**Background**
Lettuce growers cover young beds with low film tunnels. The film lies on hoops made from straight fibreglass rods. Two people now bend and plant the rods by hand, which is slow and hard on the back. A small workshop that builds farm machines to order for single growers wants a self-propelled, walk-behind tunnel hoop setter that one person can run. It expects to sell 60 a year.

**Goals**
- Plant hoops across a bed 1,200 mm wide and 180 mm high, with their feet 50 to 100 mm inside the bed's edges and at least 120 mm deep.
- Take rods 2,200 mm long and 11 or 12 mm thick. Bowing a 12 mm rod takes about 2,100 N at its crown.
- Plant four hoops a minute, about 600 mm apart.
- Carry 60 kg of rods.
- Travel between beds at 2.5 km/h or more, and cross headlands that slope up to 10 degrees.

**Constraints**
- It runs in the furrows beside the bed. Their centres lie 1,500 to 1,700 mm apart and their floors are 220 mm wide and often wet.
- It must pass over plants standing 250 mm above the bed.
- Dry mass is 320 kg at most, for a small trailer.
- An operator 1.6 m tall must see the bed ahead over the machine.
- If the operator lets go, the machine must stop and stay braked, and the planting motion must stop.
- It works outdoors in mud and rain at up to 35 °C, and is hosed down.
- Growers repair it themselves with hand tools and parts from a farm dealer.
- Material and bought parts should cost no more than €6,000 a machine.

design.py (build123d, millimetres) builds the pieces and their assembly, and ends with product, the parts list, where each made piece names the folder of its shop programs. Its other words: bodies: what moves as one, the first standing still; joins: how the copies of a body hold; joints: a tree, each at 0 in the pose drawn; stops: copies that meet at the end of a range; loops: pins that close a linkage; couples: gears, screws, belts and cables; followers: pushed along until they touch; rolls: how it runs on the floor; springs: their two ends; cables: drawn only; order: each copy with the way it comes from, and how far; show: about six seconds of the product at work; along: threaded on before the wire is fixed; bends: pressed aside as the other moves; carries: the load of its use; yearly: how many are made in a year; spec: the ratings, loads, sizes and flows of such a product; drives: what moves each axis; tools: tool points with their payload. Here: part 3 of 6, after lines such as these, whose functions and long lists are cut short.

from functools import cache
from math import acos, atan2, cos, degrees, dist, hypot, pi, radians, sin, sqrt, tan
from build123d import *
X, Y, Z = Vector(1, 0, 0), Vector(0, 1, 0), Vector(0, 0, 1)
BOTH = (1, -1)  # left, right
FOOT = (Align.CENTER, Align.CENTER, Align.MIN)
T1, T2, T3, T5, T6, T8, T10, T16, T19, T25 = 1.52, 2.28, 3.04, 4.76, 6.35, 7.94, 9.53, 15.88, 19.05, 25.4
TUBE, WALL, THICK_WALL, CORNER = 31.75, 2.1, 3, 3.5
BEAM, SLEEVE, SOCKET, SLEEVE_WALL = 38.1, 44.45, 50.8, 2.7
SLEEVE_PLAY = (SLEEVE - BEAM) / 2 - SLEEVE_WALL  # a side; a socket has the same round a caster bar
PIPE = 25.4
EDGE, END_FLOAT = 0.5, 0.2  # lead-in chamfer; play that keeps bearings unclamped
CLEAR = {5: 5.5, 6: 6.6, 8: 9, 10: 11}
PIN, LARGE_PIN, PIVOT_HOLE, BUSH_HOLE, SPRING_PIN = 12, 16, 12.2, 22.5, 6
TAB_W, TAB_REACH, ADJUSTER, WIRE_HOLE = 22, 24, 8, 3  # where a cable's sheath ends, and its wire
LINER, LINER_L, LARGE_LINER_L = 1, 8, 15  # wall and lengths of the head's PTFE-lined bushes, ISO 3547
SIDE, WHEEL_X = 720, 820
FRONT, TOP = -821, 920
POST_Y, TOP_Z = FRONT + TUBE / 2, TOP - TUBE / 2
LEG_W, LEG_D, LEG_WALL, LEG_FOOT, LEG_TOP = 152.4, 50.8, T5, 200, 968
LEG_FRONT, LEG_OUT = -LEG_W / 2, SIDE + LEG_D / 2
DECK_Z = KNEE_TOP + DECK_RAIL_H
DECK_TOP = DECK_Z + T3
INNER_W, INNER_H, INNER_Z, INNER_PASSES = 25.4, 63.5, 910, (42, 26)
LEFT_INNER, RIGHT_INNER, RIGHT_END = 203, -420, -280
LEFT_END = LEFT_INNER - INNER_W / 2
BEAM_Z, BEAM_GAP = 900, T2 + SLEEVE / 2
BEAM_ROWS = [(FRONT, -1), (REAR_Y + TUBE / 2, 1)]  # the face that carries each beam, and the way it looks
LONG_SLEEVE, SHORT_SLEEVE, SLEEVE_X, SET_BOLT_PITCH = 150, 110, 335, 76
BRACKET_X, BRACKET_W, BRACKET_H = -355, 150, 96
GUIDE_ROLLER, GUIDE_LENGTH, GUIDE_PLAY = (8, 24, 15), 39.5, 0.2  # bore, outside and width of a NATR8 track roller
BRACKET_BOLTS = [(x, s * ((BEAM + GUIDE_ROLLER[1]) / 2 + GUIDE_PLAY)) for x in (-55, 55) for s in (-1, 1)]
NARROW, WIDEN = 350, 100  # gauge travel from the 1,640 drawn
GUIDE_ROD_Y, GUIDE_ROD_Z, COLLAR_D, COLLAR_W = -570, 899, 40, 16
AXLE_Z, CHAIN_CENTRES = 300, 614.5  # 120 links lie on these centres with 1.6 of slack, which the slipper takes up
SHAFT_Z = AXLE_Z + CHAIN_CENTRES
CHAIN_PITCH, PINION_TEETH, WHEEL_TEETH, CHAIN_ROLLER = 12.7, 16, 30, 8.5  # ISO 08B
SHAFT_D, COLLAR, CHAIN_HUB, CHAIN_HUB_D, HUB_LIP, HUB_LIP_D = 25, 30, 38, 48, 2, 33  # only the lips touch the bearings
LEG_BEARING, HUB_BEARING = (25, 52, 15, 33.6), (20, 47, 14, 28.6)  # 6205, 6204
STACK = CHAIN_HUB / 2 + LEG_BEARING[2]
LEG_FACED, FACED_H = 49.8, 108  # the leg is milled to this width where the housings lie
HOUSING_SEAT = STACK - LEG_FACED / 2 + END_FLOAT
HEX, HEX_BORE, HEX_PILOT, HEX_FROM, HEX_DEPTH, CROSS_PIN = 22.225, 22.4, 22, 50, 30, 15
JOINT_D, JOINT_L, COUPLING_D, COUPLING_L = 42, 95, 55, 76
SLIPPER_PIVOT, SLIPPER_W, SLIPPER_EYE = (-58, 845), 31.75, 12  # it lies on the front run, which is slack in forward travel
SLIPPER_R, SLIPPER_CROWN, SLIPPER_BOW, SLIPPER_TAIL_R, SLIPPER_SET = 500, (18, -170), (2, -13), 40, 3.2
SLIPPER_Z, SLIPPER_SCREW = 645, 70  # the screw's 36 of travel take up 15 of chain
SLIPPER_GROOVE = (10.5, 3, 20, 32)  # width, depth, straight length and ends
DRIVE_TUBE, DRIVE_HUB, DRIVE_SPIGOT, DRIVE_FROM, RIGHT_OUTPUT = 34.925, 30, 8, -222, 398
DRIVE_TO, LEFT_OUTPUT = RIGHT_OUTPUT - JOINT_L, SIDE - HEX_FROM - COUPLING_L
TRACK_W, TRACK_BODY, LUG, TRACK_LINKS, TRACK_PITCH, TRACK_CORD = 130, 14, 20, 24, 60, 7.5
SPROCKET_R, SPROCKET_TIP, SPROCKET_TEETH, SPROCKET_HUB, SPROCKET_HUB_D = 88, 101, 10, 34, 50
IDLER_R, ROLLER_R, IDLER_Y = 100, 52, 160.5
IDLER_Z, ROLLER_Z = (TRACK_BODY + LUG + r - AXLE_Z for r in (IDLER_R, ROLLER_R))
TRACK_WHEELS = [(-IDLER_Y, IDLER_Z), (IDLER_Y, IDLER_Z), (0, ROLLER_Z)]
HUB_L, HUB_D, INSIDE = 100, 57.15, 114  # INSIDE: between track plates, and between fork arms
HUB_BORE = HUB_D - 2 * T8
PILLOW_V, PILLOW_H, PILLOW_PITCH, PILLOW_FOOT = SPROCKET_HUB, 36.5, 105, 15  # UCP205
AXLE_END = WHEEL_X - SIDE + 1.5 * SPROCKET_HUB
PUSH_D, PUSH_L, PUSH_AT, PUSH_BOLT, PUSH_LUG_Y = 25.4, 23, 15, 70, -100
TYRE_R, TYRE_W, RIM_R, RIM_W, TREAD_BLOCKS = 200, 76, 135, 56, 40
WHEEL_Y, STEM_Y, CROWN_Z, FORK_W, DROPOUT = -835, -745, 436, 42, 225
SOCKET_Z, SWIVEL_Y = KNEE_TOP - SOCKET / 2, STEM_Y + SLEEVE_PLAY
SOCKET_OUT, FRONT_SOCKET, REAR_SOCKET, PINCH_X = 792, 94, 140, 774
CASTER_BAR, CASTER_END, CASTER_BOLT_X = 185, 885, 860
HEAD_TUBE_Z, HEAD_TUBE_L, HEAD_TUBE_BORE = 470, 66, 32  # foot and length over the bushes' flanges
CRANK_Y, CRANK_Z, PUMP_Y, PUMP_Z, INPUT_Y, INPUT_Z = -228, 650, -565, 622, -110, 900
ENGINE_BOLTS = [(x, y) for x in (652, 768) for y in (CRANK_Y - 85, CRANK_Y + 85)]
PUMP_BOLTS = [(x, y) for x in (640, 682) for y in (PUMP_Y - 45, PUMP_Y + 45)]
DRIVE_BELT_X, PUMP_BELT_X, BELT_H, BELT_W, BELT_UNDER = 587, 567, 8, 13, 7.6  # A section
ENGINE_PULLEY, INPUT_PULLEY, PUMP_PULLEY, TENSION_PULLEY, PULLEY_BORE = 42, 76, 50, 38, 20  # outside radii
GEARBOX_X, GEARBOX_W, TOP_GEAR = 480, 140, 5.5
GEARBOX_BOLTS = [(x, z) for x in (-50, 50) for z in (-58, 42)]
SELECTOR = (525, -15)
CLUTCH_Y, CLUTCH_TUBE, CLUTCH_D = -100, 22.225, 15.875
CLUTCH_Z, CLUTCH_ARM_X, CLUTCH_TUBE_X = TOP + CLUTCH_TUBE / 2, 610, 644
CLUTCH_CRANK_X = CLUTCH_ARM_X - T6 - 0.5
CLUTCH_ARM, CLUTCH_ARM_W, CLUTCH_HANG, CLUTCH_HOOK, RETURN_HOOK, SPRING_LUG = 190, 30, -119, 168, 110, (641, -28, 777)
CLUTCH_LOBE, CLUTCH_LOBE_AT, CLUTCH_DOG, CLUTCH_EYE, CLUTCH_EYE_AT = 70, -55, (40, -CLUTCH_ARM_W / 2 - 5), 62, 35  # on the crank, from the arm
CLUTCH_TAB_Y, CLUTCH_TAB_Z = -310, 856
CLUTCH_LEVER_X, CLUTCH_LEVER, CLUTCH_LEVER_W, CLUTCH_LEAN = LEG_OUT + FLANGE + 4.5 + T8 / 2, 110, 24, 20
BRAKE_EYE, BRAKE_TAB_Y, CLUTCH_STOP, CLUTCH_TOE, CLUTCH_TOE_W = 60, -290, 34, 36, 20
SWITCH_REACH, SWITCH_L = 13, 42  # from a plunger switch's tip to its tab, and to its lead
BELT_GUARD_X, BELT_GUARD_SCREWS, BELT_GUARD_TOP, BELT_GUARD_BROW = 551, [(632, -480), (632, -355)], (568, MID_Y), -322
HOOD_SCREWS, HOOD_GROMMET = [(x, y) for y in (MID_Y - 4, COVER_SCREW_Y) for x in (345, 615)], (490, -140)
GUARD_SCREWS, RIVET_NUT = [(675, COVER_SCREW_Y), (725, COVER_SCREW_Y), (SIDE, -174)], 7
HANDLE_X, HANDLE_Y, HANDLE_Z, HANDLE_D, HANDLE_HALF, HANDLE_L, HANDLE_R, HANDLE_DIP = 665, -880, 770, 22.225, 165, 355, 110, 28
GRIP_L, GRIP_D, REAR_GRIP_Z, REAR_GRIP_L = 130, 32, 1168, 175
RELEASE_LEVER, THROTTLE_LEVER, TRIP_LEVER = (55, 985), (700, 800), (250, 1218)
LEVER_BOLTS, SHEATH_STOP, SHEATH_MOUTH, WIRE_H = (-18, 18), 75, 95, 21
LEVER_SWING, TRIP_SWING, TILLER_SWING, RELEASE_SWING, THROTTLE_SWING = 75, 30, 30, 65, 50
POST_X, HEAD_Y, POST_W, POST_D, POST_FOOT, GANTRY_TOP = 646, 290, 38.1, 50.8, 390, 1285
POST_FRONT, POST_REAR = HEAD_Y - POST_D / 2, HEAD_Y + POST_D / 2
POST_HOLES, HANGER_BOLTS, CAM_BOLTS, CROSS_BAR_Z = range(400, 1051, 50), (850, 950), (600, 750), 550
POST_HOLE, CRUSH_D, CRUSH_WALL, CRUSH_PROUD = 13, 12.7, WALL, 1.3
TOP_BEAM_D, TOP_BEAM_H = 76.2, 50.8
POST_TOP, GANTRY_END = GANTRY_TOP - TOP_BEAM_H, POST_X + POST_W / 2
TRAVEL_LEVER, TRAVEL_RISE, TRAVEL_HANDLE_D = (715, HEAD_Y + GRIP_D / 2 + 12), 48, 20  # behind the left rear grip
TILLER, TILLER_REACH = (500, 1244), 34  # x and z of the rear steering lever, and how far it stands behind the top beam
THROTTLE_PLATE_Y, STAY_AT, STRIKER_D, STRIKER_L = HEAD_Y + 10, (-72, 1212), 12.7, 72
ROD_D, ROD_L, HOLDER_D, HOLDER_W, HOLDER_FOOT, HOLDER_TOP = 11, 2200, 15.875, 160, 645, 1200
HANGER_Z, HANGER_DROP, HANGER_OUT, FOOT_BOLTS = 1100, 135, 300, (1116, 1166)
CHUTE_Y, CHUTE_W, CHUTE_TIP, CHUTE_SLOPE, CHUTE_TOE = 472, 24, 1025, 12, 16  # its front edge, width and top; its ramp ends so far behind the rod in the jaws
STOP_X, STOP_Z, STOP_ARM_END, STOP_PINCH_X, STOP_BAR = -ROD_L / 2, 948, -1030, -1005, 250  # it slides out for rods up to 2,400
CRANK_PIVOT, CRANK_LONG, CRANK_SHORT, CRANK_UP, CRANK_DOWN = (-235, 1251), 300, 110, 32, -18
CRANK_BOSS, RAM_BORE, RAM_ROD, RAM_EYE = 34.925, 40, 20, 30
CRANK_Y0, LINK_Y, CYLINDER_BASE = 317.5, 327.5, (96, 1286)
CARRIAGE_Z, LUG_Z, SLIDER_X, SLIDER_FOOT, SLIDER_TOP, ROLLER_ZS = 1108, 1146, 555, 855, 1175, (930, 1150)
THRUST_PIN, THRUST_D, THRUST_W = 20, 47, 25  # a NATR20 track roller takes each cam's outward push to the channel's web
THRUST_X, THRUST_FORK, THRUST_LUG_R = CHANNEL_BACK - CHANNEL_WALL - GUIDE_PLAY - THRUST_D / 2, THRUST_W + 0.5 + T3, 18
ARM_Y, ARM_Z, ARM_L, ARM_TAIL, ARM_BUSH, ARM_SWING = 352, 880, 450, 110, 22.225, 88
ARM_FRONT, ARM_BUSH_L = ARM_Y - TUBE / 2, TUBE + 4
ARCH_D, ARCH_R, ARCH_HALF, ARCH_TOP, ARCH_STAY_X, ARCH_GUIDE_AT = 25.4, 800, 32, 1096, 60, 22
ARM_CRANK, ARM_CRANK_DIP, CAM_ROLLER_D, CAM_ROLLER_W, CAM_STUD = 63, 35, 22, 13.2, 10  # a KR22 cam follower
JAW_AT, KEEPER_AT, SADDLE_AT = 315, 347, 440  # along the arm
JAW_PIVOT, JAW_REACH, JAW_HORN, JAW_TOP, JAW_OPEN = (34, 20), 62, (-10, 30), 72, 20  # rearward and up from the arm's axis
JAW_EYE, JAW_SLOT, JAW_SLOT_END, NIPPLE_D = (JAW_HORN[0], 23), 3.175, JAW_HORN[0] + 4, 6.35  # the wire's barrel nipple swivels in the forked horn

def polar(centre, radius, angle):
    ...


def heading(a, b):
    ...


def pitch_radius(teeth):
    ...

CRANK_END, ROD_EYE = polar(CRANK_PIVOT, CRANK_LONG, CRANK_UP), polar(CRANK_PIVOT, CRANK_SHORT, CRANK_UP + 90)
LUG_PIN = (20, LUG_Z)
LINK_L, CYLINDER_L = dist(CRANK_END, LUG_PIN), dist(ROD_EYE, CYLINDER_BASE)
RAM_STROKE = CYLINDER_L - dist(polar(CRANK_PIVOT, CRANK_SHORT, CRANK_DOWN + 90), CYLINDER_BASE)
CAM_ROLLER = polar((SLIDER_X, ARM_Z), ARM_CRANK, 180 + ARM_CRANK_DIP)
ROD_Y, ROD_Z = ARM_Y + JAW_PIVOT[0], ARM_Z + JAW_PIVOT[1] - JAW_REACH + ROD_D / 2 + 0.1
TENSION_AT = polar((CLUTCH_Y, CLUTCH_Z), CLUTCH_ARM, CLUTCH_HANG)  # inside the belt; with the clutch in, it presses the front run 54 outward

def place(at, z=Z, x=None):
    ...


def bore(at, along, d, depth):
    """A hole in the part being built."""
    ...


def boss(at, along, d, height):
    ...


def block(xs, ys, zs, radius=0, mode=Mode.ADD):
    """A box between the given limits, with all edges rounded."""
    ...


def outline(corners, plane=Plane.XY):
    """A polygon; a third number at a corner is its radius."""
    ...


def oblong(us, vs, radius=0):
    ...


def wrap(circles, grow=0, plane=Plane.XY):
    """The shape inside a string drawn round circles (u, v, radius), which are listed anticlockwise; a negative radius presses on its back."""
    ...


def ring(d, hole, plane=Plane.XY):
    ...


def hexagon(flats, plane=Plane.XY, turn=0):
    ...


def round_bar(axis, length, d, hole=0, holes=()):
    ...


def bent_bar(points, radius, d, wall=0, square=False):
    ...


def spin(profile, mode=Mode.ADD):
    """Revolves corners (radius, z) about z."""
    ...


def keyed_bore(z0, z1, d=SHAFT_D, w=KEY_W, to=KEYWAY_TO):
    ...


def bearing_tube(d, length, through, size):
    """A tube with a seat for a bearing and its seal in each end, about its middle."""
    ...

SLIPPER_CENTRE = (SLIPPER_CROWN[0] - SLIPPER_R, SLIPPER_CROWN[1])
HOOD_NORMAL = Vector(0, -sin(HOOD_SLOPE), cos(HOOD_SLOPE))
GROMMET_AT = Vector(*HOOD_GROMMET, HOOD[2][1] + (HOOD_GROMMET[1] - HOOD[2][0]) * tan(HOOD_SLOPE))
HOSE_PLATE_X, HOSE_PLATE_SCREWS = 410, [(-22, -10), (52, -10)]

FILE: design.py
def make_chain():
    """About the axle, with the top shaft on +x and the slipper toward +y."""
    rise, small, large, bowed = SHAFT_Z - AXLE_Z, pitch_radius(PINION_TEETH), pitch_radius(WHEEL_TEETH), SLIPPER_R + 6
    y, z = polar(SLIPPER_PIVOT, hypot(*SLIPPER_CENTRE), heading((0, 0), SLIPPER_CENTRE) + SLIPPER_SET)
    wheels = [(0, 0, large), (rise, 0, small), (z - AXLE_Z, -y, -bowed)]
    low = [polar((0, 0), large, 180 + i * 360 / WHEEL_TEETH) for i in range(-8, 9)]
    high = [polar((rise, 0), small, i * 360 / PINION_TEETH) for i in range(-4, 5)]
    bow = [polar(wheels[2], bowed, -90 - i * degrees(CHAIN_PITCH / bowed)) for i in range(-1, 6)]
    rollers = [*low, *high, *bow]
    for start, end in ((low[-1], high[0]), (high[-1], bow[0]), (bow[-1], low[0])):
        links = round(dist(start, end) / CHAIN_PITCH)
        rollers += [tuple(a + (b - a) * i / links for a, b in zip(start, end)) for i in range(1, links)]
    with BuildPart() as chain:
        for s in BOTH:
            extrude(wrap(wheels, 6, Plane.XY.offset(4 * s)) - wrap(wheels, -6, Plane.XY.offset(4 * s)), 3.2 * s)
        with Locations(*rollers):
            Cylinder(CHAIN_ROLLER / 2, 8)
    return chain.part


def make_track():
    """Endless rubber belt: windows for the sprocket, guide lugs inside and staggered lugs outside."""
    wheels = [(0, 0, SPROCKET_R), (-IDLER_Y, IDLER_Z, IDLER_R), (IDLER_Y, IDLER_Z, IDLER_R)]
    cord = wrap(wheels, TRACK_CORD, Plane.YZ).face().outer_wire()
    start = cord.param_at_point((0, 0, SPROCKET_R + TRACK_CORD))

    def links(shift):
        spots = [(start + (i + shift) / TRACK_LINKS) % 1 for i in range(TRACK_LINKS)]
        normals = [X.cross(cord % t) for t in spots]
        return [place(cord @ t, n * (1 if n.dot(cord @ t - Vector(0, 0, IDLER_Z / 2)) > 0 else -1), X) for t, n in zip(spots, normals)]

    skin, half = TRACK_BODY - TRACK_CORD, TRACK_W / 2
    lug = outline([(-15, skin - 3), (15, skin - 3), (9, skin + LUG), (-9, skin + LUG)], Plane.YZ)
    guide = outline([(-14, 1 - TRACK_CORD), (-6, -18 - TRACK_CORD), (6, -18 - TRACK_CORD), (14, 1 - TRACK_CORD)], Plane.YZ)
    with BuildPart() as track:
        extrude(wrap(wheels, TRACK_BODY, Plane.YZ) - wrap(wheels, 0, Plane.YZ), half, both=True)
        for shift, spans in ((0.5, [(-half, -44), (-32, 32), (44, half)]), (0, [(-56, -20), (20, 56)])):
            with Locations(*links(shift)):
                add([extrude(Pos(a, 0, 0) * lug, b - a, dir=X, mode=Mode.PRIVATE) for a, b in spans])
        with Locations(*links(0.5)):
            add([extrude(Pos(a, 0, 0) * guide, 12, dir=X, mode=Mode.PRIVATE) for a in (-22, 10)])
        with Locations(*links(0)):
            Box(T16 + 2, 28, 2 * TRACK_BODY, mode=Mode.SUBTRACT)
    return track.part


def make_pillow_block():
    """About its axis, which is z; the foot lies toward -x."""
    with BuildPart() as pillow:
        block((-PILLOW_H, PILLOW_FOOT - PILLOW_H), (-70, 70), (-16, 16))
        extrude(wrap([(0, 0, 34), (-PILLOW_H + 8, 30, 6), (-PILLOW_H + 8, -30, 6)]), 12, both=True)
        boss((32, 0, 0), X, 7, 12)
        spin([(0, -17), (17.2, -17), (17.2, -5), (22.3, -5), (22.3, 5), (17.2, 5), (17.2, 17), (0, 17)], Mode.SUBTRACT)
        for s in BOTH:
            bore((-PILLOW_H, s * PILLOW_PITCH / 2, 0), X, 13, PILLOW_FOOT)
    return pillow.part


def make_pillow_insert():
    with BuildPart() as insert:
        boss((0, 0, -SPROCKET_HUB / 2), Z, 34, SPROCKET_HUB)
        boss((0, 0, -4.8), Z, 44.2, 9.6)
        bore((0, 0, -SPROCKET_HUB / 2), Z, SHAFT_D, SPROCKET_HUB)
    return insert.part


def make_tyre():
    bead, wall = RIM_W / 2, TYRE_W / 2
    half = [(RIM_R, bead), (RIM_R + 9, bead), (RIM_R + 22, wall, 20), (TYRE_R - 14, wall, 14), (TYRE_R - 2, 15), (TYRE_R - 6, 14), (TYRE_R - 6, 10), (TYRE_R, 9)]
    with BuildPart() as tyre:
        spin(half + [(r, -z, *f) for r, z, *f in half[::-1]])
        for s in BOTH:
            with PolarLocations(TYRE_R, TREAD_BLOCKS, start_angle=90 / TREAD_BLOCKS * (1 + s)):
                add(extrude(outline([(2, s), (-5, s), (-5, 16 * s), (-18, 40 * s), (2, 40 * s)], Plane.XZ), 4, both=True, mode=Mode.PRIVATE), mode=Mode.SUBTRACT)
    return tyre.part


def make_wheel_disc():
    """Two pressed halves with four ribs, bolted and riveted together on a hub; the hole is for a tube's valve."""
    bead = RIM_W / 2
    half = [(HUB_D / 2 - 1, 34), (44, 30, 8), (56, 16, 8), (104, 5, 8), (RIM_R - 14, 5, 5), (RIM_R - 5, bead + 4, 3), (RIM_R + 8, bead + 4, 1.5), (RIM_R + 8, bead), (RIM_R, bead)]
    with BuildPart() as disc:
        bearing_tube(HUB_D, HUB_L, HUB_BORE, HUB_BEARING)
        spin(half + [(r, -z, *f) for r, z, *f in half[::-1]])
        with PolarLocations(0, 4):
            add(extrude(outline([(50, -20), (126, -13), (126, 13), (50, 20)], Plane.XZ), 6, both=True, mode=Mode.PRIVATE))
        with PolarLocations(106, 4, start_angle=45):
            add(extrude(hexagon(13), 12, both=True, mode=Mode.PRIVATE))
        with PolarLocations(112, 4, start_angle=20):
            Cylinder(3.5, 15)
        with PolarLocations(88, 1, start_angle=110):
            Cylinder(6, RIM_W, mode=Mode.SUBTRACT)
    return disc.part


# ---- Bought: engine, about the point of the deck under its crankshaft, in the side frame's plane ----
CRANK_H, FAN_COVER_D = CRANK_Z - DECK_TOP, 182
SHIELD_X, SHIELD_Y, SHIELD_Z, SHIELD_R = (27, 94), (-165, -93), (22, 166), 10  # the muffler's heat shield
SHIELD_T, SHIELD_GAP, SHIELD_HEADROOM, MUFFLER_R = 1, 8, 20, 6  # the muffler stands free inside it
MUFFLER_Y, SHIELD_STAY_D, SHIELD_STAY_ZS = sum(SHIELD_Y) / 2, 8, (65, 125)
TAIL_PIPE_D, TAIL_PIPE_BORE, TAIL_PIPE_R, TAIL_PIPE_HOLE = 19, 16, 25, 27
TAIL_PIPE = [(58, MUFFLER_Y, 44), (WHEEL_X - SIDE, MUFFLER_Y, 6), (WHEEL_X - SIDE, MUFFLER_Y - 4, -10)]  # past the deck's edge, over the furrow's middle


def keyed_stub(x0, x1):
    """A 20 mm shaft along x with its 6 x 6 key on top."""
    boss((x0, 0, 0), X, PULLEY_BORE, x1 - x0)
    block((x0 + 1, x0 + 33), (-3, 3), (7, 12.5))


def make_engine_crankcase():
    with BuildPart() as case:
        block((-82, 62), (-98, 98), (0, 8))
        for y in (-98, 72):
            block((-82, 62), (y, y + 26), (0, 14))
        block((-70, 32), (-54, 58), (0, 12))
        block((-88, 50), (-72, 76), (10, 178), 16)
        boss((-104, 0, CRANK_H), X, 70, 20)
        with Locations(place((-22, -60, 122), (0, -cos(radians(14)), sin(radians(14))), X)):
            Box(74, 70, 128, align=FOOT)
            with Locations(*[(0, 0, z) for z in range(24, 100, 10)]):
                Box(98, 92, 3)
            with Locations((0, 0, 116)):
                Box(92, 78, 10)
            with Locations((0, 0, 128)):
                add(extrude(outline(oblong((-30, 30), (-24, 24), 10)), 12, taper=12, mode=Mode.PRIVATE))
                with GridLocations(62, 58, 2, 2):
                    add(extrude(hexagon(8), 5, mode=Mode.PRIVATE))
        bore((-104, 0, CRANK_H), X, PULLEY_BORE + 0.2, 140)
        bore((-60, 0, CRANK_H), X, 100, 60)
        for x, y in ENGINE_BOLTS:
            bore((x - SIDE, y - CRANK_Y, 0), Z, 8, 14)
    return case.part


def make_engine_crankshaft():
    with BuildPart() as crank:
        keyed_stub(PUMP_BELT_X - 9 - SIDE, 30)
        boss((-59.8, 0, 0), X, 96, 59.6)
    return crank.part


def make_engine_fan_cover():
    with BuildPart() as cover:
        boss((50, 0, CRANK_H), X, FAN_COVER_D, 50)
        fillet(cover.edges().sort_by(Axis.X)[-1], 14)
        block((50, 88), (-90, 0), (CRANK_H, 192), 6)
    return cover.part


def make_engine_starter():
    with BuildPart() as starter:
        boss((100, 0, CRANK_H), X, 150, 16)
        boss((116, 0, CRANK_H), X, 122, 32)
        fillet(starter.edges().filter_by(GeomType.CIRCLE).sort_by(Axis.X)[-1], 8)
        for x in (120, 127, 134):
            extrude(ring(130, 114, Plane((x, 0, CRANK_H), z_dir=X)), 3, mode=Mode.SUBTRACT)
        with Locations(place((108, 0, CRANK_H), X)), PolarLocations(75, 20):
            Box(8, 9, 10, mode=Mode.SUBTRACT)
        boss((132, 45, CRANK_H + 8), (0, 1, 0.4), 18, 42)
        block((122, 142), (78, 100), (CRANK_H - 4, CRANK_H + 52), 8)
    return starter.part


def make_engine_muffler():
    """Its only outlet is the tail pipe, which blows down into the furrow between wheel and crawler, away from every hose and lead."""
    inset = SHIELD_T + SHIELD_GAP
    can = [(SHIELD_X[0], SHIELD_X[1] - inset), (SHIELD_Y[0] + inset, SHIELD_Y[1] - inset), (SHIELD_Z[0] + inset, SHIELD_Z[1] - SHIELD_T - SHIELD_HEADROOM)]
    with BuildPart() as muffler:
        block(*can, MUFFLER_R)
        add(bent_bar(TAIL_PIPE, TAIL_PIPE_R, TAIL_PIPE_D))
        for z in SHIELD_STAY_ZS:
            boss((SHIELD_X[1] - inset, MUFFLER_Y, z), X, SHIELD_STAY_D, SHIELD_GAP)
        add(bent_bar(TAIL_PIPE, TAIL_PIPE_R, TAIL_PIPE_BORE), mode=Mode.SUBTRACT)
    return muffler.part


def make_engine_heat_shield():
    """Aluminised steel, bright inside. It is shut toward the hoses, the leads and the carburettor, and open to the cylinder's cooling air."""
    hood = [(SHIELD_X[0] - 2 * SHIELD_R, SHIELD_X[1]), SHIELD_Y, SHIELD_Z]
    way = Vector(TAIL_PIPE[1]) - Vector(TAIL_PIPE[0])
    with BuildPart() as shield:
        block(*hood, SHIELD_R)
        block(*[(a + SHIELD_T, b - SHIELD_T) for a, b in hood], SHIELD_R - SHIELD_T, Mode.SUBTRACT)
        split(bisect_by=Plane.YZ.offset(SHIELD_X[0]))
        bore(TAIL_PIPE[0], way, TAIL_PIPE_HOLE, way.length)
    return shield.part


def make_engine_tank():
    with BuildPart() as tank:
        block((-74, 92), (-70, 100), (192, 300), 18)
        block((-77, 95), (-73, 103), (250, 256), 2.5)
        block((-60, 30), (-40, 50), (178, 200))
        boss((52, 10, 290), Z, 58, 28)
    return tank.part


def make_engine_air_cleaner():
    with BuildPart() as cleaner:
        block((-100, 18), (-200, -86), (212, 296), 16)
        extrude(outline(oblong((-102, 18), (-202, -84), 17), Plane.XY.offset(238)), 4)
        boss((8, -140, 262), X, 16, 18)
    return cleaner.part


def make_engine_carburettor():
    with BuildPart() as carburettor:
        block((28, 80), (-160, -100), (166, 200), 6)
        block((18, 92), (-172, -96), (200, 204))
        block((18, 40), (-160, -110), (204, 236))
        boss((66, -130, 204), Z, 12, 14)
    return carburettor.part


def make_engine_plug_cap():
    with BuildPart() as cap:
        boss((24, -176, 162), X, 16, 36)
        fillet(cap.edges().filter_by(GeomType.CIRCLE).sort_by(Axis.X)[-1], 4)
        boss((52, -176, 162), (1, 0, -0.6), 9, 34)
    return cap.part


def pulley(radius, grooves, hub):
    """V pulley about z; grooves: their middles; hub: from, to. The set screw stands on +y."""
    low, high = min(grooves) - 9, max(grooves) + 9
    with BuildPart() as wheel:
        boss((0, 0, low), Z, 2 * radius, high - low)
        boss((0, 0, hub[0]), Z, 36, hub[1] - hub[0])
        for z in grooves:
            spin([(radius, z - BELT_W / 2), (radius - BELT_H, z - BELT_UNDER / 2), (radius - BELT_H, z + BELT_UNDER / 2), (radius, z + BELT_W / 2)], Mode.SUBTRACT)
        keyed_bore(min(low, hub[0]), max(high, hub[1]), PULLEY_BORE, 6, 12.8)
        bore((0, 0, sum(hub) / 2), Y, 8, 18)
    return wheel.part


PULLEY_HUB = (-25, -9)


def make_engine_pulley():
    return pulley(ENGINE_PULLEY, (0, DRIVE_BELT_X - PUMP_BELT_X), PULLEY_HUB)


def make_gearbox_pulley():
    return pulley(INPUT_PULLEY, (0,), PULLEY_HUB)

def make_pump_pulley():
    return pulley(PUMP_PULLEY, (0,), PULLEY_HUB)


def v_belt(*pulleys):
    """About the crankshaft, round the pulleys (y, z, radius)."""
    wheels = [(0, 0, ENGINE_PULLEY), *[(y - CRANK_Y, z - CRANK_Z, radius) for y, z, radius in pulleys]]
    with BuildPart() as belt:
        for top, under, width in ((0, -BELT_H, BELT_UNDER), (0, -BELT_H / 4, BELT_W - 1.5)):
            extrude(wrap(wheels, top, Plane.YZ) - wrap(wheels, under, Plane.YZ), width / 2, both=True)
    return belt.part


def make_drive_belt():  # with the clutch out it lies slack against its keepers, and is drawn taut
    return v_belt((INPUT_Y, INPUT_Z, INPUT_PULLEY), (*TENSION_AT, TENSION_PULLEY + BELT_H))


def make_pump_belt():
    return v_belt((PUMP_Y, PUMP_Z, PUMP_PULLEY))


def make_tension_pulley():
    """A pressed flat pulley with two flanges."""
    r = TENSION_PULLEY
    rim = [(22, 7), (22, 2), (r - 2, 2), (r - 2, 11), (r + 5, 11), (r + 5, 9.5), (r, 8.5)]
    with BuildPart() as wheel:
        spin([(8.6, -7), (8.6, -3), (13.2, -3), (13.2, 3), (8.6, 3), (8.6, 7), *rim, *[(r, -z) for r, z in rim[::-1]]])
    return wheel.part


def make_tension_stud():
    """The pulley's inner race, with a hexagon and an M10 stud."""
    face = CLUTCH_ARM_X - T6 / 2 - DRIVE_BELT_X
    with BuildPart() as stud:
        boss((0, 0, -7), Z, 17, face + 7)
        boss((0, 0, -2.9), Z, 26.2, 5.8)
        extrude(hexagon(19, Plane.XY.offset(7.5)), face - 7.5)
        boss((0, 0, face), Z, 10, T6 + 7)
    return stud.part


# ---- Bought: gearbox ----
# About the middle of its output axis; its gears and side clutches are plain drums, and its brake stays undrawn. It lies under the hood
INPUT_AT = (INPUT_Y, INPUT_Z - SHAFT_Z)
OUTPUT_WHEEL = 58
INPUT_WHEEL = hypot(*INPUT_AT) - OUTPUT_WHEEL - 0.5
GEARBOX_BACK, SELECTOR_TOP = LEG_W / 2 - T5, 122
CABLE_SOCKETS = (25, -25, 55)  # left and right side clutch, brake
TILLER_SOCKETS = (20, -20)  # underneath: the second entries of the left and right side clutch
TOP_SOCKET = place(GROMMET_AT - HOOD_NORMAL * 26, HOOD_NORMAL)  # under the hood's grommet


def make_gearbox_case():
    wheels, half = [(0, 0, OUTPUT_WHEEL), (*INPUT_AT, INPUT_WHEEL)], GEARBOX_W / 2
    with BuildPart() as case:
        extrude(wrap(wheels, 7, Plane.YZ), half, both=True)
        extrude(wrap(wheels, 12, Plane.YZ), 6, both=True)
        for x, z in GEARBOX_BOLTS:
            boss((x, GEARBOX_BACK, z), -Y, 24, 50)
        boss((SELECTOR[0] - GEARBOX_X, SELECTOR[1], 55), Z, 34, 30)
        boss((-30, -60, 55), Z, 16, 22)
        for x in CABLE_SOCKETS:
            boss((x, INPUT_Y - INPUT_WHEEL - 5, INPUT_AT[1] - 10), -Y, 12, 14)
        for x in TILLER_SOCKETS:
            boss((x, 0, -OUTPUT_WHEEL - 5), -Z, 12, 14)
        boss(TOP_SOCKET.position - (GEARBOX_X, 0, SHAFT_Z), -HOOD_NORMAL, 12, 20)
        boss((-half - 10, 0, 0), X, 56, GEARBOX_W + 20)
        boss((half, *INPUT_AT), X, 50, 10)
        extrude(wrap(wheels, 2, Plane.YZ), half - 5, both=True, mode=Mode.SUBTRACT)
        bore((-half - 10, 0, 0), X, 26.2, GEARBOX_W + 20)
        bore((-half + 2, *INPUT_AT), X, PULLEY_BORE + 0.2, GEARBOX_W + 8)
        bore((SELECTOR[0] - GEARBOX_X, SELECTOR[1], 64), Z, 18.2, 30)
        bore((SELECTOR[0] - GEARBOX_X, SELECTOR[1], 68), Z, 26, 6)
        for x, z in GEARBOX_BOLTS:
            bore((x, GEARBOX_BACK, z), -Y, 10, 20)
    return case.part


def make_gearbox_input():
    with BuildPart() as pinion:
        boss((-GEARBOX_W / 2 + 2.2, 0, 0), X, PULLEY_BORE, GEARBOX_W)
        keyed_stub(DRIVE_BELT_X - 25 - GEARBOX_X, DRIVE_BELT_X + 9 - GEARBOX_X)
        boss((GEARBOX_W / 2, 0, 0), X, PULLEY_BORE, 25)
        boss((-GEARBOX_W / 2 + 5.2, 0, 0), X, 2 * INPUT_WHEEL, GEARBOX_W - 10.4)
    return pinion.part


def gearbox_output(start, end):
    """Side clutch and output shaft, along z from the gearbox's middle."""
    with BuildPart() as output:
        boss((0, 0, 0.2), Z, 26, start - 0.2)
        boss((0, 0, 0.2), Z, 2 * OUTPUT_WHEEL, GEARBOX_W / 2 - 5.4)
        extrude(hexagon(HEX, Plane.XY.offset(start)), end - start)
        bore((0, -HEX, start + CROSS_PIN), Y, CLEAR[6], 2 * HEX)
    return output.part


def make_gearbox_left_output():
    return gearbox_output(LEFT_OUTPUT - GEARBOX_X, LEFT_OUTPUT + HEX_DEPTH - 1 - GEARBOX_X)


def make_gearbox_right_output():
    return gearbox_output(GEARBOX_X - RIGHT_OUTPUT, GEARBOX_X - RIGHT_OUTPUT + HEX_DEPTH - 1)


def make_gearbox_selector():
    with BuildPart() as selector:
        boss((0, 0, 64.2), Z, 18, SELECTOR_TOP - 64.2)
        boss((0, 0, 68.2), Z, 25.6, 5.6)
        bore((0, 0, SELECTOR_TOP), -Z, 10, 20)
    return selector.part


def pear_knob(at, along, d, length):
    with Locations(place(at, along)):
        add(revolve(outline([(0, 0), (0.28 * d, 0), (0.34 * d, 0.5 * length), (d / 2 + 1, 0.72 * length, 0.3 * d), (0.4 * d, length, 0.25 * d), (0, length)], Plane.XZ), Axis.Z, mode=Mode.PRIVATE))


def make_gear_lever():
    with BuildPart() as lever:
        add(bent_bar([(0, 0, -15), (0, 0, 30), (62, 0, 36)], 14, 10))
        extrude(hexagon(16), 5)
        pear_knob((56, 0, 35.4), (62, 0, 6), 30, 70)
    return lever.part


RUBBER_FIT = 0.97  # knobs and grips are stretched on


def make_peg_knob():
    with BuildPart() as knob:
        pear_knob((0, 0, -45), Z, 34, 58)
        bore((0, 0, 0), -Z, RUBBER_FIT * HOLDER_D, 45)
    return knob.part


def make_clutch_knob():
    with BuildPart() as knob:
        boss((0, 0, 0), Z, 24, 40)
        fillet(knob.edges().filter_by(GeomType.CIRCLE).sort_by(Axis.Z)[-1], 6)
        boss((0, 0, 0), -Z, 8, T8)
    return knob.part


# ---- Bought: hydraulics ----
PUMP_H = PUMP_Z - DECK_TOP
PUMP_FACE, PORTS = 697 - SIDE, [(-18, 162), (18, 162)]
FERRULE, TANK_BOLTS = 48, [(y, PUMP_H + z) for y in (-53, 53) for z in (-53, 53)]
HOSE_D, HOSE_PITCH = 12, 16


def make_pump_body():
    """Gear pump with relief and 4/3 valve, about the point of the deck under its shaft."""
    with BuildPart() as body:
        block((-92, PUMP_FACE - 3), (-56, 56), (0, 20))
        block((-95, PUMP_FACE - 8), (-58, 58), (16, 142), 10)
        extrude(outline(oblong((-68, 68), (4, 140), 26), Plane.YZ.offset(PUMP_FACE - 8)), 8, dir=X)
        block((-80, PUMP_FACE), (-32, 40), (140, 178), 4)
        boss((-58, -50, 130), Z, 30, 28)
        for y, z in PORTS:
            extrude(hexagon(19, Plane((PUMP_FACE, y, z), z_dir=X)), 22)  # G1/4
            boss((PUMP_FACE, y, z), X, 16, FERRULE)
        extrude(hexagon(17, Plane((-58, -58, 92), z_dir=-Y)), 8)
        boss((-58, -58, 92), -Y, 8, 16)
        for y, z in TANK_BOLTS:
            extrude(hexagon(10, Plane((PUMP_FACE, y, z), z_dir=X)), 9)
        bore((-95, 0, PUMP_H), X, PULLEY_BORE + 0.2, 50)
        bore((-75, 0, PUMP_H), X, 40, 20)
        for x, y in PUMP_BOLTS:
            bore((x - SIDE, y - PUMP_Y, 0), Z, 8, 18)
    return body.part


def make_pump_shaft():
    with BuildPart() as gear:
        keyed_stub(PUMP_BELT_X - 9 - SIDE, -46)
        boss((-74.8, 0, 0), X, 39, 19.6)
    return gear.part


def make_pump_tank():
    with BuildPart() as tank:
        spin([(0, 0), (65, 0), (65, 88), (68, 88), (68, 102, 8), (0, 106)])
        boss((0, 60, 92), Y, 6, 14)
    return tank.part


def make_pump_cap():
    return round_bar("Z", 12, 36)


def make_hose_tie():
    """Round both hoses, which run along z."""
    hoses = [(0, s * HOSE_D / 2, RUBBER_FIT * HOSE_D / 2) for s in BOTH]
    with BuildPart() as tie:
        extrude(wrap(hoses, 1.3) - wrap(hoses), 2.4, both=True)
        block((-3, 3), (HOSE_D, HOSE_D + 6), (-4, 4))
    return tie.part


PISTON_AT = 40 + RAM_STROKE
BARREL_END = PISTON_AT + 20 + 105
CYLINDER_PORTS, ELBOW = [(70, 34), (BARREL_END - 22, 50)], 34


def make_cylinder_barrel():
    """From its base eye along +x. The stroke ends where the piston meets head and base."""
    with BuildPart() as barrel:
        boss((11, 0, 0), X, RAM_BORE + 6, BARREL_END - 11)
        boss((0, -POST_D / 2 + 0.3, 0), Y, RAM_EYE, POST_D - 0.6)
        for x, rise in CYLINDER_PORTS:
            extrude(hexagon(17, Plane((x, 0, -20))), 11 - rise)  # G1/4 elbows
            boss((x, 0, -rise), -X, 14, ELBOW)
        bore((BARREL_END - 40 - RAM_STROKE, 0, 0), X, RAM_BORE, RAM_STROKE + 20)
        bore((BARREL_END - 20, 0, 0), X, RAM_ROD + 0.1, 20)
        bore((0, -POST_D / 2, 0), Y, LARGE_PIN, POST_D)
    return barrel.part


def make_cylinder_rod():
    with BuildPart() as rod:
        boss((BARREL_END - 40, 0, 0), X, RAM_BORE - 0.1, 20)
        boss((BARREL_END - 20, 0, 0), X, RAM_ROD, CYLINDER_L - BARREL_END + 11)
        boss((CYLINDER_L, -17.5, 0), Y, RAM_EYE, CRANK_Y0 - 0.5 - HEAD_Y + 17.5)
        bore((CYLINDER_L, -20, 0), Y, LARGE_PIN, 50)
    return rod.part


# ---- Bought: grips, levers, switches ----
def make_grip():
    """Origin at the tube's end, which points along +z."""
    with BuildPart() as grip:
        spin([(0, 0), (RUBBER_FIT * HANDLE_D / 2, 0), (RUBBER_FIT * HANDLE_D / 2, -GRIP_L), (GRIP_D / 2 - 1, -GRIP_L), (GRIP_D / 2, -60), (GRIP_D / 2 - 1, -8), (GRIP_D / 2 + 2, -6), (GRIP_D / 2 + 2, 5, 3), (0, 5)])
    return grip.part


STEERING_PIVOT = 34


def make_steering_bracket():
    """Clamps on the handlebar, which runs along z; the lever hangs toward +x."""
    with BuildPart() as bracket:
        boss((0, 0, -11), Z, 34, 22)
        block((10, STEERING_PIVOT + 12), (-11, 11), (-34, 11), 4)
        block((-28, -12), (-6, 6), (-7, 7), 2)
        bore((0, 0, -40), Z, HANDLE_D, 60)
        block((20, 60), (-6.2, 6.2), (-16, 20), mode=Mode.SUBTRACT)
        bore((STEERING_PIVOT, -11, 0), Y, 6.1, 22)
    return bracket.part


def make_steering_lever():
    corners = [(-9, -9, 7), (16, -12, 8), (34, 40, 40), (86, 128, 3), (79, 133, 3), (18, 46, 40), (-9, 9, 6)]
    with BuildPart() as lever:
        extrude(outline(corners, Plane.XZ), 6, both=True)
        boss((0, -11, 0), Y, 6, 22)
    return lever.part


# Hand levers for sheathed cables. Each horn is a radius, and an angle from the side away from the handle.
TRAVEL_HORN = (34, -65)  # it ends 25 short of dead centre, so that 45 N hold the travel lever and it still falls back
SMALL_HORN, RELEASE_HORN = (20, 0), (18, 0)


@cache
def lever_base(*sheaths):
    """It stands on z = 0, and its lever turns about z. Its arm holds each sheath in an adjuster, that far toward +x; they leave toward +y."""
    with BuildPart() as base:
        extrude(wrap([(0, y, 9) for y in LEVER_BOLTS]), 10)
        boss((0, 0, 0), Z, 26, 16)
        extrude(wrap([(0, 0, 11), (sum(sheaths) / len(sheaths), SHEATH_STOP - 3, 8)]), 5)
        block((min(sheaths) - 9, max(sheaths) + 9), (SHEATH_STOP, SHEATH_STOP + 6), (0, WIRE_H + 8))
        for x in sheaths:
            extrude(hexagon(10, Plane((x, SHEATH_STOP, WIRE_H), z_dir=Y)), SHEATH_MOUTH - SHEATH_STOP)
            bore((x, SHEATH_STOP, WIRE_H), Y, 5.4, SHEATH_MOUTH - SHEATH_STOP)
        bore((0, 0, 2), Z, 10.1, 14)
        bore((0, 0, 4), Z, 18, 4)
        for y in LEVER_BOLTS:
            bore((0, y, 0), Z, 6, 10)
    return base.part


def lever_bar(length, horn, rise=30):
    """Pivot, horn and a handle toward -x."""
    add(bent_bar([(0, 0, 2.1), (0, 0, rise), (-length, 0, rise)], rise / 5, 10))
    boss((0, 0, 4.1), Z, 17.8, 3.8)
    extrude(wrap([(0, 0, 7), (*polar((0, 0), horn[0] - 2, horn[1]), 4)], plane=Plane.XY.offset(WIRE_H)), 2.5, both=True)


def knob_lever(length, horn, knob=36):
    with BuildPart() as lever:
        lever_bar(length - 54, horn)
        pear_knob((60 - length, 0, 30), -X, knob, 60)
    return lever.part


def make_throttle_lever():
    return knob_lever(100, SMALL_HORN)


def make_trip_lever():
    return knob_lever(165, SMALL_HORN, 26)


def make_release_lever():
    return knob_lever(160, RELEASE_HORN, 30)


def make_tiller():
    """Pushed to either side, one of its two horns pulls a side clutch out."""
    with BuildPart() as lever:
        add(knob_lever(130, SMALL_HORN, 26))
        extrude(wrap([(0, 0, 7), (2 - SMALL_HORN[0], 0, 4)], plane=Plane.XY.offset(WIRE_H)), 2.5, both=True)
    return lever.part


def make_travel_lever():
    """The palm presses it forward against the rear grip."""
    with BuildPart() as lever:
        lever_bar(40, TRAVEL_HORN, TRAVEL_RISE)
        boss((-25, 0, TRAVEL_RISE), -X, TRAVEL_HANDLE_D, 115)
        fillet(lever.edges().filter_by(GeomType.CIRCLE).sort_by(Axis.X)[0], 6)
    return lever.part


def make_gauge_clamp():
    """T-handled M10 screw; its tip is at the origin."""
    with BuildPart() as screw:
        boss((0, 0, 0), Z, 10, 50)
        boss((0, 0, 44), Z, 16, 16)
        boss((-50, 0, 52), X, 8, 68)
    return screw.part


def make_stop_switch():
    with BuildPart() as switch:
        boss((0, 0, 0), Z, 24, 16)
        boss((0, 0, 16), Z, 14, 6)
        boss((0, 0, 22), Z, 40, 10)
        fillet(switch.edges().filter_by(GeomType.CIRCLE).sort_by(Axis.Z)[-1], 5)
        boss((0, 0, 0), -Z, 8, 36)
    return switch.part


def make_plunger_switch():
    """Its pressed tip is at the origin, and its threaded barrel runs toward -z; the lock nut lies behind the tab."""
    with BuildPart() as switch:
        boss((0, 0, 0), -Z, 4, 4)
        boss((0, 0, -4), -Z, ADJUSTER, SWITCH_L - 4)
        extrude(hexagon(13, Plane.XY.offset(-SWITCH_REACH - T8)), -4)
        extrude(hexagon(12, Plane.XY.offset(-SWITCH_L)), 12)
    return switch.part


def make_grommet():
    with BuildPart() as grommet:
        spin([(3, -3), (9, -3), (9, -T1 / 2), (7, -T1 / 2), (7, T1 / 2), (15, T1 / 2), (13, 4), (3, 4)])
    return grommet.part


def make_parts_tray():
    with BuildPart() as tray:
        extrude(outline(oblong((-40, 40), (-80, 80), 20)), 10)
        bore((0, 0, 0), Z, 60, 8)
        extrude(outline(oblong((-52, 52), (-100, 100), 16), Plane.XY.offset(10)), 26, taper=-18)
        extrude(outline(oblong((-66, 66), (-114, 114), 26), Plane.XY.offset(35)), 1)
        extrude(outline(oblong((-51, 51), (-99, 99), 15), Plane.XY.offset(11)), 25, taper=-18, mode=Mode.SUBTRACT)
    return tray.part


def make_tray_magnet():
    return round_bar("Z", 8, 60)


def make_rod_bundle():
    """Five hoop rods along x, lying on z = 0."""
    step = ROD_D - 0.3
    with BuildPart() as bundle:
        for row, y, end in ((0, -1, 0), (0, 0, 30), (0, 1, 12), (1, -0.5, 22), (1, 0.5, 6)):
            boss((end, y * step, ROD_D / 2 + row * step * sin(pi / 3)), X, ROD_D, ROD_L)
    return bundle.part


# ---- Places ----
def outward(k, x, y, z):
    """On side k, with z pointing away from the machine and x up."""
    return place((k * x, y, z), k * X, Z)


def swung(at, y, angle):
    """In a plane across the machine, with x turned up by the angle."""
    return Pos(at[0], y, at[1]) * Rot(0, -angle, 0)


def on_arm(k, s, t, y):
    return Pos(k * (SLIDER_X + s), y, ARM_Z + t) * Rot(0, 0, 90 - 90 * k)


def up(z):
    return Pos(0, 0, z)


FLIP = Rot(180, 0, 0)
AXLES = [outward(k, SIDE, 0, AXLE_Z) for k in BOTH]
TOP_SHAFTS = [outward(k, SIDE, 0, SHAFT_Z) * FLIP for k in BOTH]
SHAFTS = [AXLES[0], TOP_SHAFTS[0], AXLES[1], TOP_SHAFTS[1]]
HOUSINGS = [p * turn * up(LEG_FACED / 2) for p in SHAFTS for turn in (Location(), FLIP)]
LEGEND = HOUSINGS[3]
CRAWLERS = [Pos(k * WHEEL_X, 0, AXLE_Z) for k in BOTH]
IDLERS = [c * place((0, y, z), X, Z) for c in CRAWLERS for y, z in TRACK_WHEELS]
WHEELS = [place((k * WHEEL_X, WHEEL_Y, TYRE_R), X, Z) for k in BOTH]
HUB_ENDS = [p * turn for p in IDLERS + WHEELS for turn in (Location(), FLIP)]
LEG_RINGS = [p * up(HOUSING_SEAT - END_FLOAT - LEG_BEARING[2]) for p in HOUSINGS]
PILLOWS = [c * place((s * PILLOW_V, 0, 0), X, Z) for c in CRAWLERS for s in BOTH]
PILLOW_HOLES = [c * Pos(s * PILLOW_V, e * PILLOW_PITCH / 2, -PILLOW_H) for c in CRAWLERS for s in BOTH for e in BOTH]
PUSHERS = [c * place((s * (INSIDE / 2 + T5 + PUSH_AT), -IDLER_Y + PUSH_D / 2, IDLER_Z), Y, Z) for c in CRAWLERS for s in BOTH]
SWIVELS = [Pos(k * WHEEL_X, SWIVEL_Y, 0) for k in BOTH]
STEM_SEATS = [p * end for p in SWIVELS for end in (up(HEAD_TUBE_Z), up(HEAD_TUBE_Z + HEAD_TUBE_L) * FLIP)]
CASTER_NUTS = [place((k * CASTER_BOLT_X, SWIVEL_Y - 1.5 * SLEEVE, SOCKET_Z + SLEEVE_PLAY), -Y) for k in BOTH]
SLIPPER_NUTS = [place((k * SIDE, LEG_FRONT, SLIPPER_Z), -Y, Z) for k in BOTH]
SLIPPERS = [Pos(k * SIDE, *SLIPPER_PIVOT) * Rot(SLIPPER_SET, 0, 0) for k in BOTH]
SLIPPER_REACH = SLIPPER_PIVOT[0] - LEG_FRONT - (SLIPPER_EYE - SLIPPER_GROOVE[1]) / cos(radians(SLIPPER_SET)) + (SLIPPER_PIVOT[1] - SLIPPER_Z - 4.25) * tan(radians(SLIPPER_SET))
SHAFT_ENDS = [p * FLIP * up(STACK) for p in SHAFTS] + [p * up(AXLE_END) for p in AXLES] + [p * up(HEAD_TUBE_Z + HEAD_TUBE_L + END_FLOAT) for p in SWIVELS]
BEAM_YS = [face + s * BEAM_GAP for face, s in BEAM_ROWS]
BRACKETS = [place((BRACKET_X, face, BEAM_Z), s * Y, X) for face, s in BEAM_ROWS]
GUIDE_AXLES = [p * Pos(x, z, T5) for p in BRACKETS for x, z in BRACKET_BOLTS]
GUIDE_ROLLERS = [p * up(z) for p in GUIDE_AXLES for z in (0, GUIDE_LENGTH - GUIDE_ROLLER[2])]
SLEEVES = [(SLEEVE_X, y, BEAM_Z) for y in BEAM_YS] + [(k * POST_X, BEAM_YS[1], BEAM_Z) for k in BOTH] + [(k * (SLIDER_X - (BEAM + SHORT_SLEEVE) / 2), HEAD_Y, CARRIAGE_Z) for k in BOTH]
PINCH_POINTS = [Pos(x + s * SET_BOLT_PITCH / 2, y, z + SLEEVE_PLAY + SLEEVE / 2) for x, y, z in SLEEVES for s in BOTH] + [
    p for k in BOTH for p in (place((k * PINCH_X, STEM_Y - SLEEVE - SOCKET / 2, SOCKET_Z), -Y), place((k * PINCH_X, STEM_Y + SLEEVE, SOCKET_Z - SOCKET / 2), -Z))]
COLLARS = [place((x, GUIDE_ROD_Y, GUIDE_ROD_Z), X, Z) for x in (RIGHT_INNER - INNER_W / 2 - COLLAR_W, RIGHT_INNER + INNER_W / 2, LEFT_END + INNER_W + WIDEN)]
STOP_PINCH = Pos(STOP_PINCH_X, HEAD_Y, STOP_Z + TUBE / 2)
STOP_BAR_Z = STOP_Z - TUBE / 2 + SLEEVE_WALL + PIPE / 2
JOINT_XS = (HEX_FROM - SIDE, DRIVE_TO)
CROSS_PINS = [place((x, -17.5, SHAFT_Z), Y, X) for x in (*[x + at for x in JOINT_XS for at in (CROSS_PIN, JOINT_L - CROSS_PIN)], DRIVE_TO - CROSS_PIN)]
BRACKET_FACE = 2 * T5 + GUIDE_LENGTH
DECK_SEATS = [Pos(x, y, DECK_Z) * FLIP for x, y in ENGINE_BOLTS + PUMP_BOLTS]
ENGINE, PUMP, GEARBOX = Pos(SIDE, CRANK_Y, DECK_TOP), Pos(SIDE, PUMP_Y, DECK_TOP), Pos(GEARBOX_X, 0, SHAFT_Z)
PULLEYS = [place((DRIVE_BELT_X, CRANK_Y, CRANK_Z), -X, Z), place((DRIVE_BELT_X, INPUT_Y, INPUT_Z), X, Z), place((PUMP_BELT_X, PUMP_Y, PUMP_Z), -X, Z)]
CLUTCH_KNOB, LEVER_HUB_X = polar((CLUTCH_Y, CLUTCH_Z), CLUTCH_LEVER, 90 - CLUTCH_LEAN), CLUTCH_LEVER_X + T8 / 2
CLUTCH = Pos(0, CLUTCH_Y, CLUTCH_Z) * Rot(CLUTCH_HANG, 0, 0)
CLUTCH_CRANK = CLUTCH * Pos(CLUTCH_CRANK_X, 0, 0) * Rot(CLUTCH_EYE_AT, 0, 0)
HANDLE = Pos(HANDLE_X, HANDLE_Y, HANDLE_Z) * Rot(HANDLE_DIP, 0, 0)
FRONT_GRIPS = [HANDLE * place((k * HANDLE_HALF, -HANDLE_L, 0), -Y, -Z) for k in BOTH]
STEERING = [p * up(-GRIP_L - 14) for p in FRONT_GRIPS]
# Hand levers: the base's place, the angle at which the lever stands, its horn, and where the sheaths lie.
LEVERS = {
    "travel": (place((*TRAVEL_LEVER, REAR_GRIP_Z - TRAVEL_RISE), Z, -X), LEVER_SWING, TRAVEL_HORN, (0,)),
    "trip": (place((TRIP_LEVER[0], POST_FRONT + TOP_BEAM_D + T5, TRIP_LEVER[1]), Y, Z), 180, SMALL_HORN, (-19,)),
    "throttle": (place((THROTTLE_LEVER[0], THROTTLE_PLATE_Y - T5 / 2, THROTTLE_LEVER[1]), -Y, -X), -THROTTLE_SWING / 2, SMALL_HORN, (19,)),
    "release": (place((LEG_OUT + T3, *RELEASE_LEVER), X, -Z), 42, RELEASE_HORN, (10, 23)),
    "tiller": (place((TILLER[0], POST_FRONT + TOP_BEAM_D + TILLER_REACH, TILLER[1]), Z, -Y), 0, SMALL_HORN, (19, -19)),
}
LEVER_SEATS = [base * Pos(0, y, -(T3 if name == "release" else T5)) * FLIP for name, (base, *_) in LEVERS.items() for y in LEVER_BOLTS]
POST_BOLTS = [(k * POST_X, z) for k in BOTH for z in HANGER_BOLTS]
POST_SEATS = [place((x, POST_REAR + CRUSH_PROUD, z), Y) for x, z in POST_BOLTS + [(k * POST_X, CROSS_BAR_Z) for k in BOTH]]
CROSS_BAR_SEATS = [place((k * POST_X, POST_FRONT - T3 - PIPE - CRUSH_PROUD, CROSS_BAR_Z), -Y) for k in BOTH]
CAM_SEATS = [place((k * POST_X, POST_FRONT - CRUSH_PROUD, z), -Y) for k in BOTH for z in CAM_BOLTS]
FOOT_SEATS = [place((k * POST_X, POST_FRONT - CRUSH_PROUD, z), -Y) for k in BOTH for z in FOOT_BOLTS]
ROLLER_STUDS = [outward(k, SLIDER_X + BEAM / 2, HEAD_Y, z) for k in BOTH for z in ROLLER_ZS]
THRUST_AXLES = [Pos(k * THRUST_X, HEAD_Y, ARM_Z) * Rot(0, 0, 90 - 90 * k) for k in BOTH]
THRUST_ROLLERS = [p * place((0, -THRUST_W / 2, 0), Y) for p in THRUST_AXLES]
TOP_BEAM_Y, TOP_BEAM_Z = POST_FRONT + TOP_BEAM_D / 2, POST_TOP + TOP_BEAM_H / 2
COVER_SEATS = [Pos(x, y, TOP) for x, y in HOOD_SCREWS + GUARD_SCREWS] + [Pos(x, y, DECK_Z) * FLIP for x, y in BELT_GUARD_SCREWS] + [Pos(*BELT_GUARD_TOP, TOP - TUBE) * FLIP]
HOSE_SEATS = [place((HOSE_PLATE_X + x, POST_FRONT, TOP_BEAM_Z + z), -Y) for x, z in HOSE_PLATE_SCREWS]
CYLINDER = swung(CYLINDER_BASE, HEAD_Y, heading(CYLINDER_BASE, ROD_EYE))
HOSE_RUN = [(880, -500, 740), (910, -270, 775), (886, -40, 860), (878, 120, 965), (826, 210, 1085), (690, 238, 1205), (540, 244, 1290), (300, 280, 1322)]
HOSE_TIES = [place(b + Z * HOSE_PITCH / 2, way, way.cross(Z)) for a, b, c in (map(Vector, HOSE_RUN[i - 1:i + 2]) for i in (3, 6)) for way in [(b - a).normalized() + (c - b).normalized()]]
CRANK_CHEEK_Y = HEAD_Y - 18 - T5
JAWS, KEEPERS = ([Pos(k * (SLIDER_X + at), ARM_Y, ARM_Z) for k in BOTH] for at in (JAW_AT, KEEPER_AT))
JAW_FORK = T10 + 1 + T6
JAW_STAYS = [p * Pos(0, JAW_HORN[0], JAW_TOP + T8 / 2) for p in JAWS]
JAW_NIPPLES = [p * place((0, *JAW_EYE), -k * X, Z) for k, p in zip(BOTH, JAWS)]
CAM_ROLLERS = [place((k * CAM_ROLLER[0], ARM_FRONT - T10 - CAM_ROLLER_W, CAM_ROLLER[1]), Y) for k in BOTH]
LINED_BORES = [((CRANK_PIVOT[0], POST_FRONT + 0.5, CRANK_PIVOT[1]), TOP_BEAM_D - 1), *[((k * SLIDER_X, ARM_Y - ARM_BUSH_L / 2, ARM_Z), ARM_BUSH_L) for k in BOTH]]
LARGE_LINERS = [place(at, Y) * up(z) for at, length in LINED_BORES for z in (EDGE, length - EDGE - LARGE_LINER_L)]
LINERS = [p * up(-LINER_L / 2) for p in [place((x, LINK_Y + T8 / 2, z), Y) for x, z in (CRANK_END, LUG_PIN)] + [jaw * place((0, *JAW_PIVOT), X) for jaw in JAWS]]
ARCH_GUIDES = [Pos(0, ROD_Y, ARCH_TOP - ARCH_R) * Rot(0, k * ARCH_GUIDE_AT, 0) * up(ARCH_R) for k in BOTH]
LEVER_STOP, LEVER_EYE = (polar(polar((CLUTCH_Y, CLUTCH_Z), along, 90 - CLUTCH_LEAN), CLUTCH_LEVER_W / 2 + off, 180 - CLUTCH_LEAN) for along, off in ((CLUTCH_STOP, T10 / 2), (BRAKE_EYE, 0)))
STRIKER = Pos(STAY_AT[0], POST_FRONT - T5 + TAB_REACH, CARRIAGE_Z + BEAM / 2)
RAIL_TAB_X = SIDE + TUBE / 2 + TAB_REACH
PLUNGERS = [Pos(RAIL_TAB_X, CLUTCH_Y - CLUTCH_TOE, CLUTCH_Z - CLUTCH_TOE_W / 2), STRIKER * place((0, 0, STRIKER_L), -Z, Y)]
TABS = [place((RAIL_TAB_X, BRAKE_TAB_Y, TOP_Z), (0, BRAKE_TAB_Y - LEVER_EYE[0], TOP_Z - LEVER_EYE[1]), X), *[p * up(-SWITCH_REACH - T8 / 2) for p in PLUNGERS]]
ADJUSTERS = [p * up(T8 / 2) for p in (TABS[0], place((CLUTCH_CRANK_X, CLUTCH_TAB_Y, CLUTCH_TAB_Z), -Y), *JAW_STAYS)]
RACK_BUNDLE = Pos(-1000, -817, INNER_Z + INNER_H / 2) * Rot(0, 0, 11.3)

HANGER_BUNDLE = Pos(STOP_X + 1, CHUTE_Y + CHUTE_W + 2 * ROD_D, HANGER_Z - HANGER_DROP + HOLDER_D / 2)
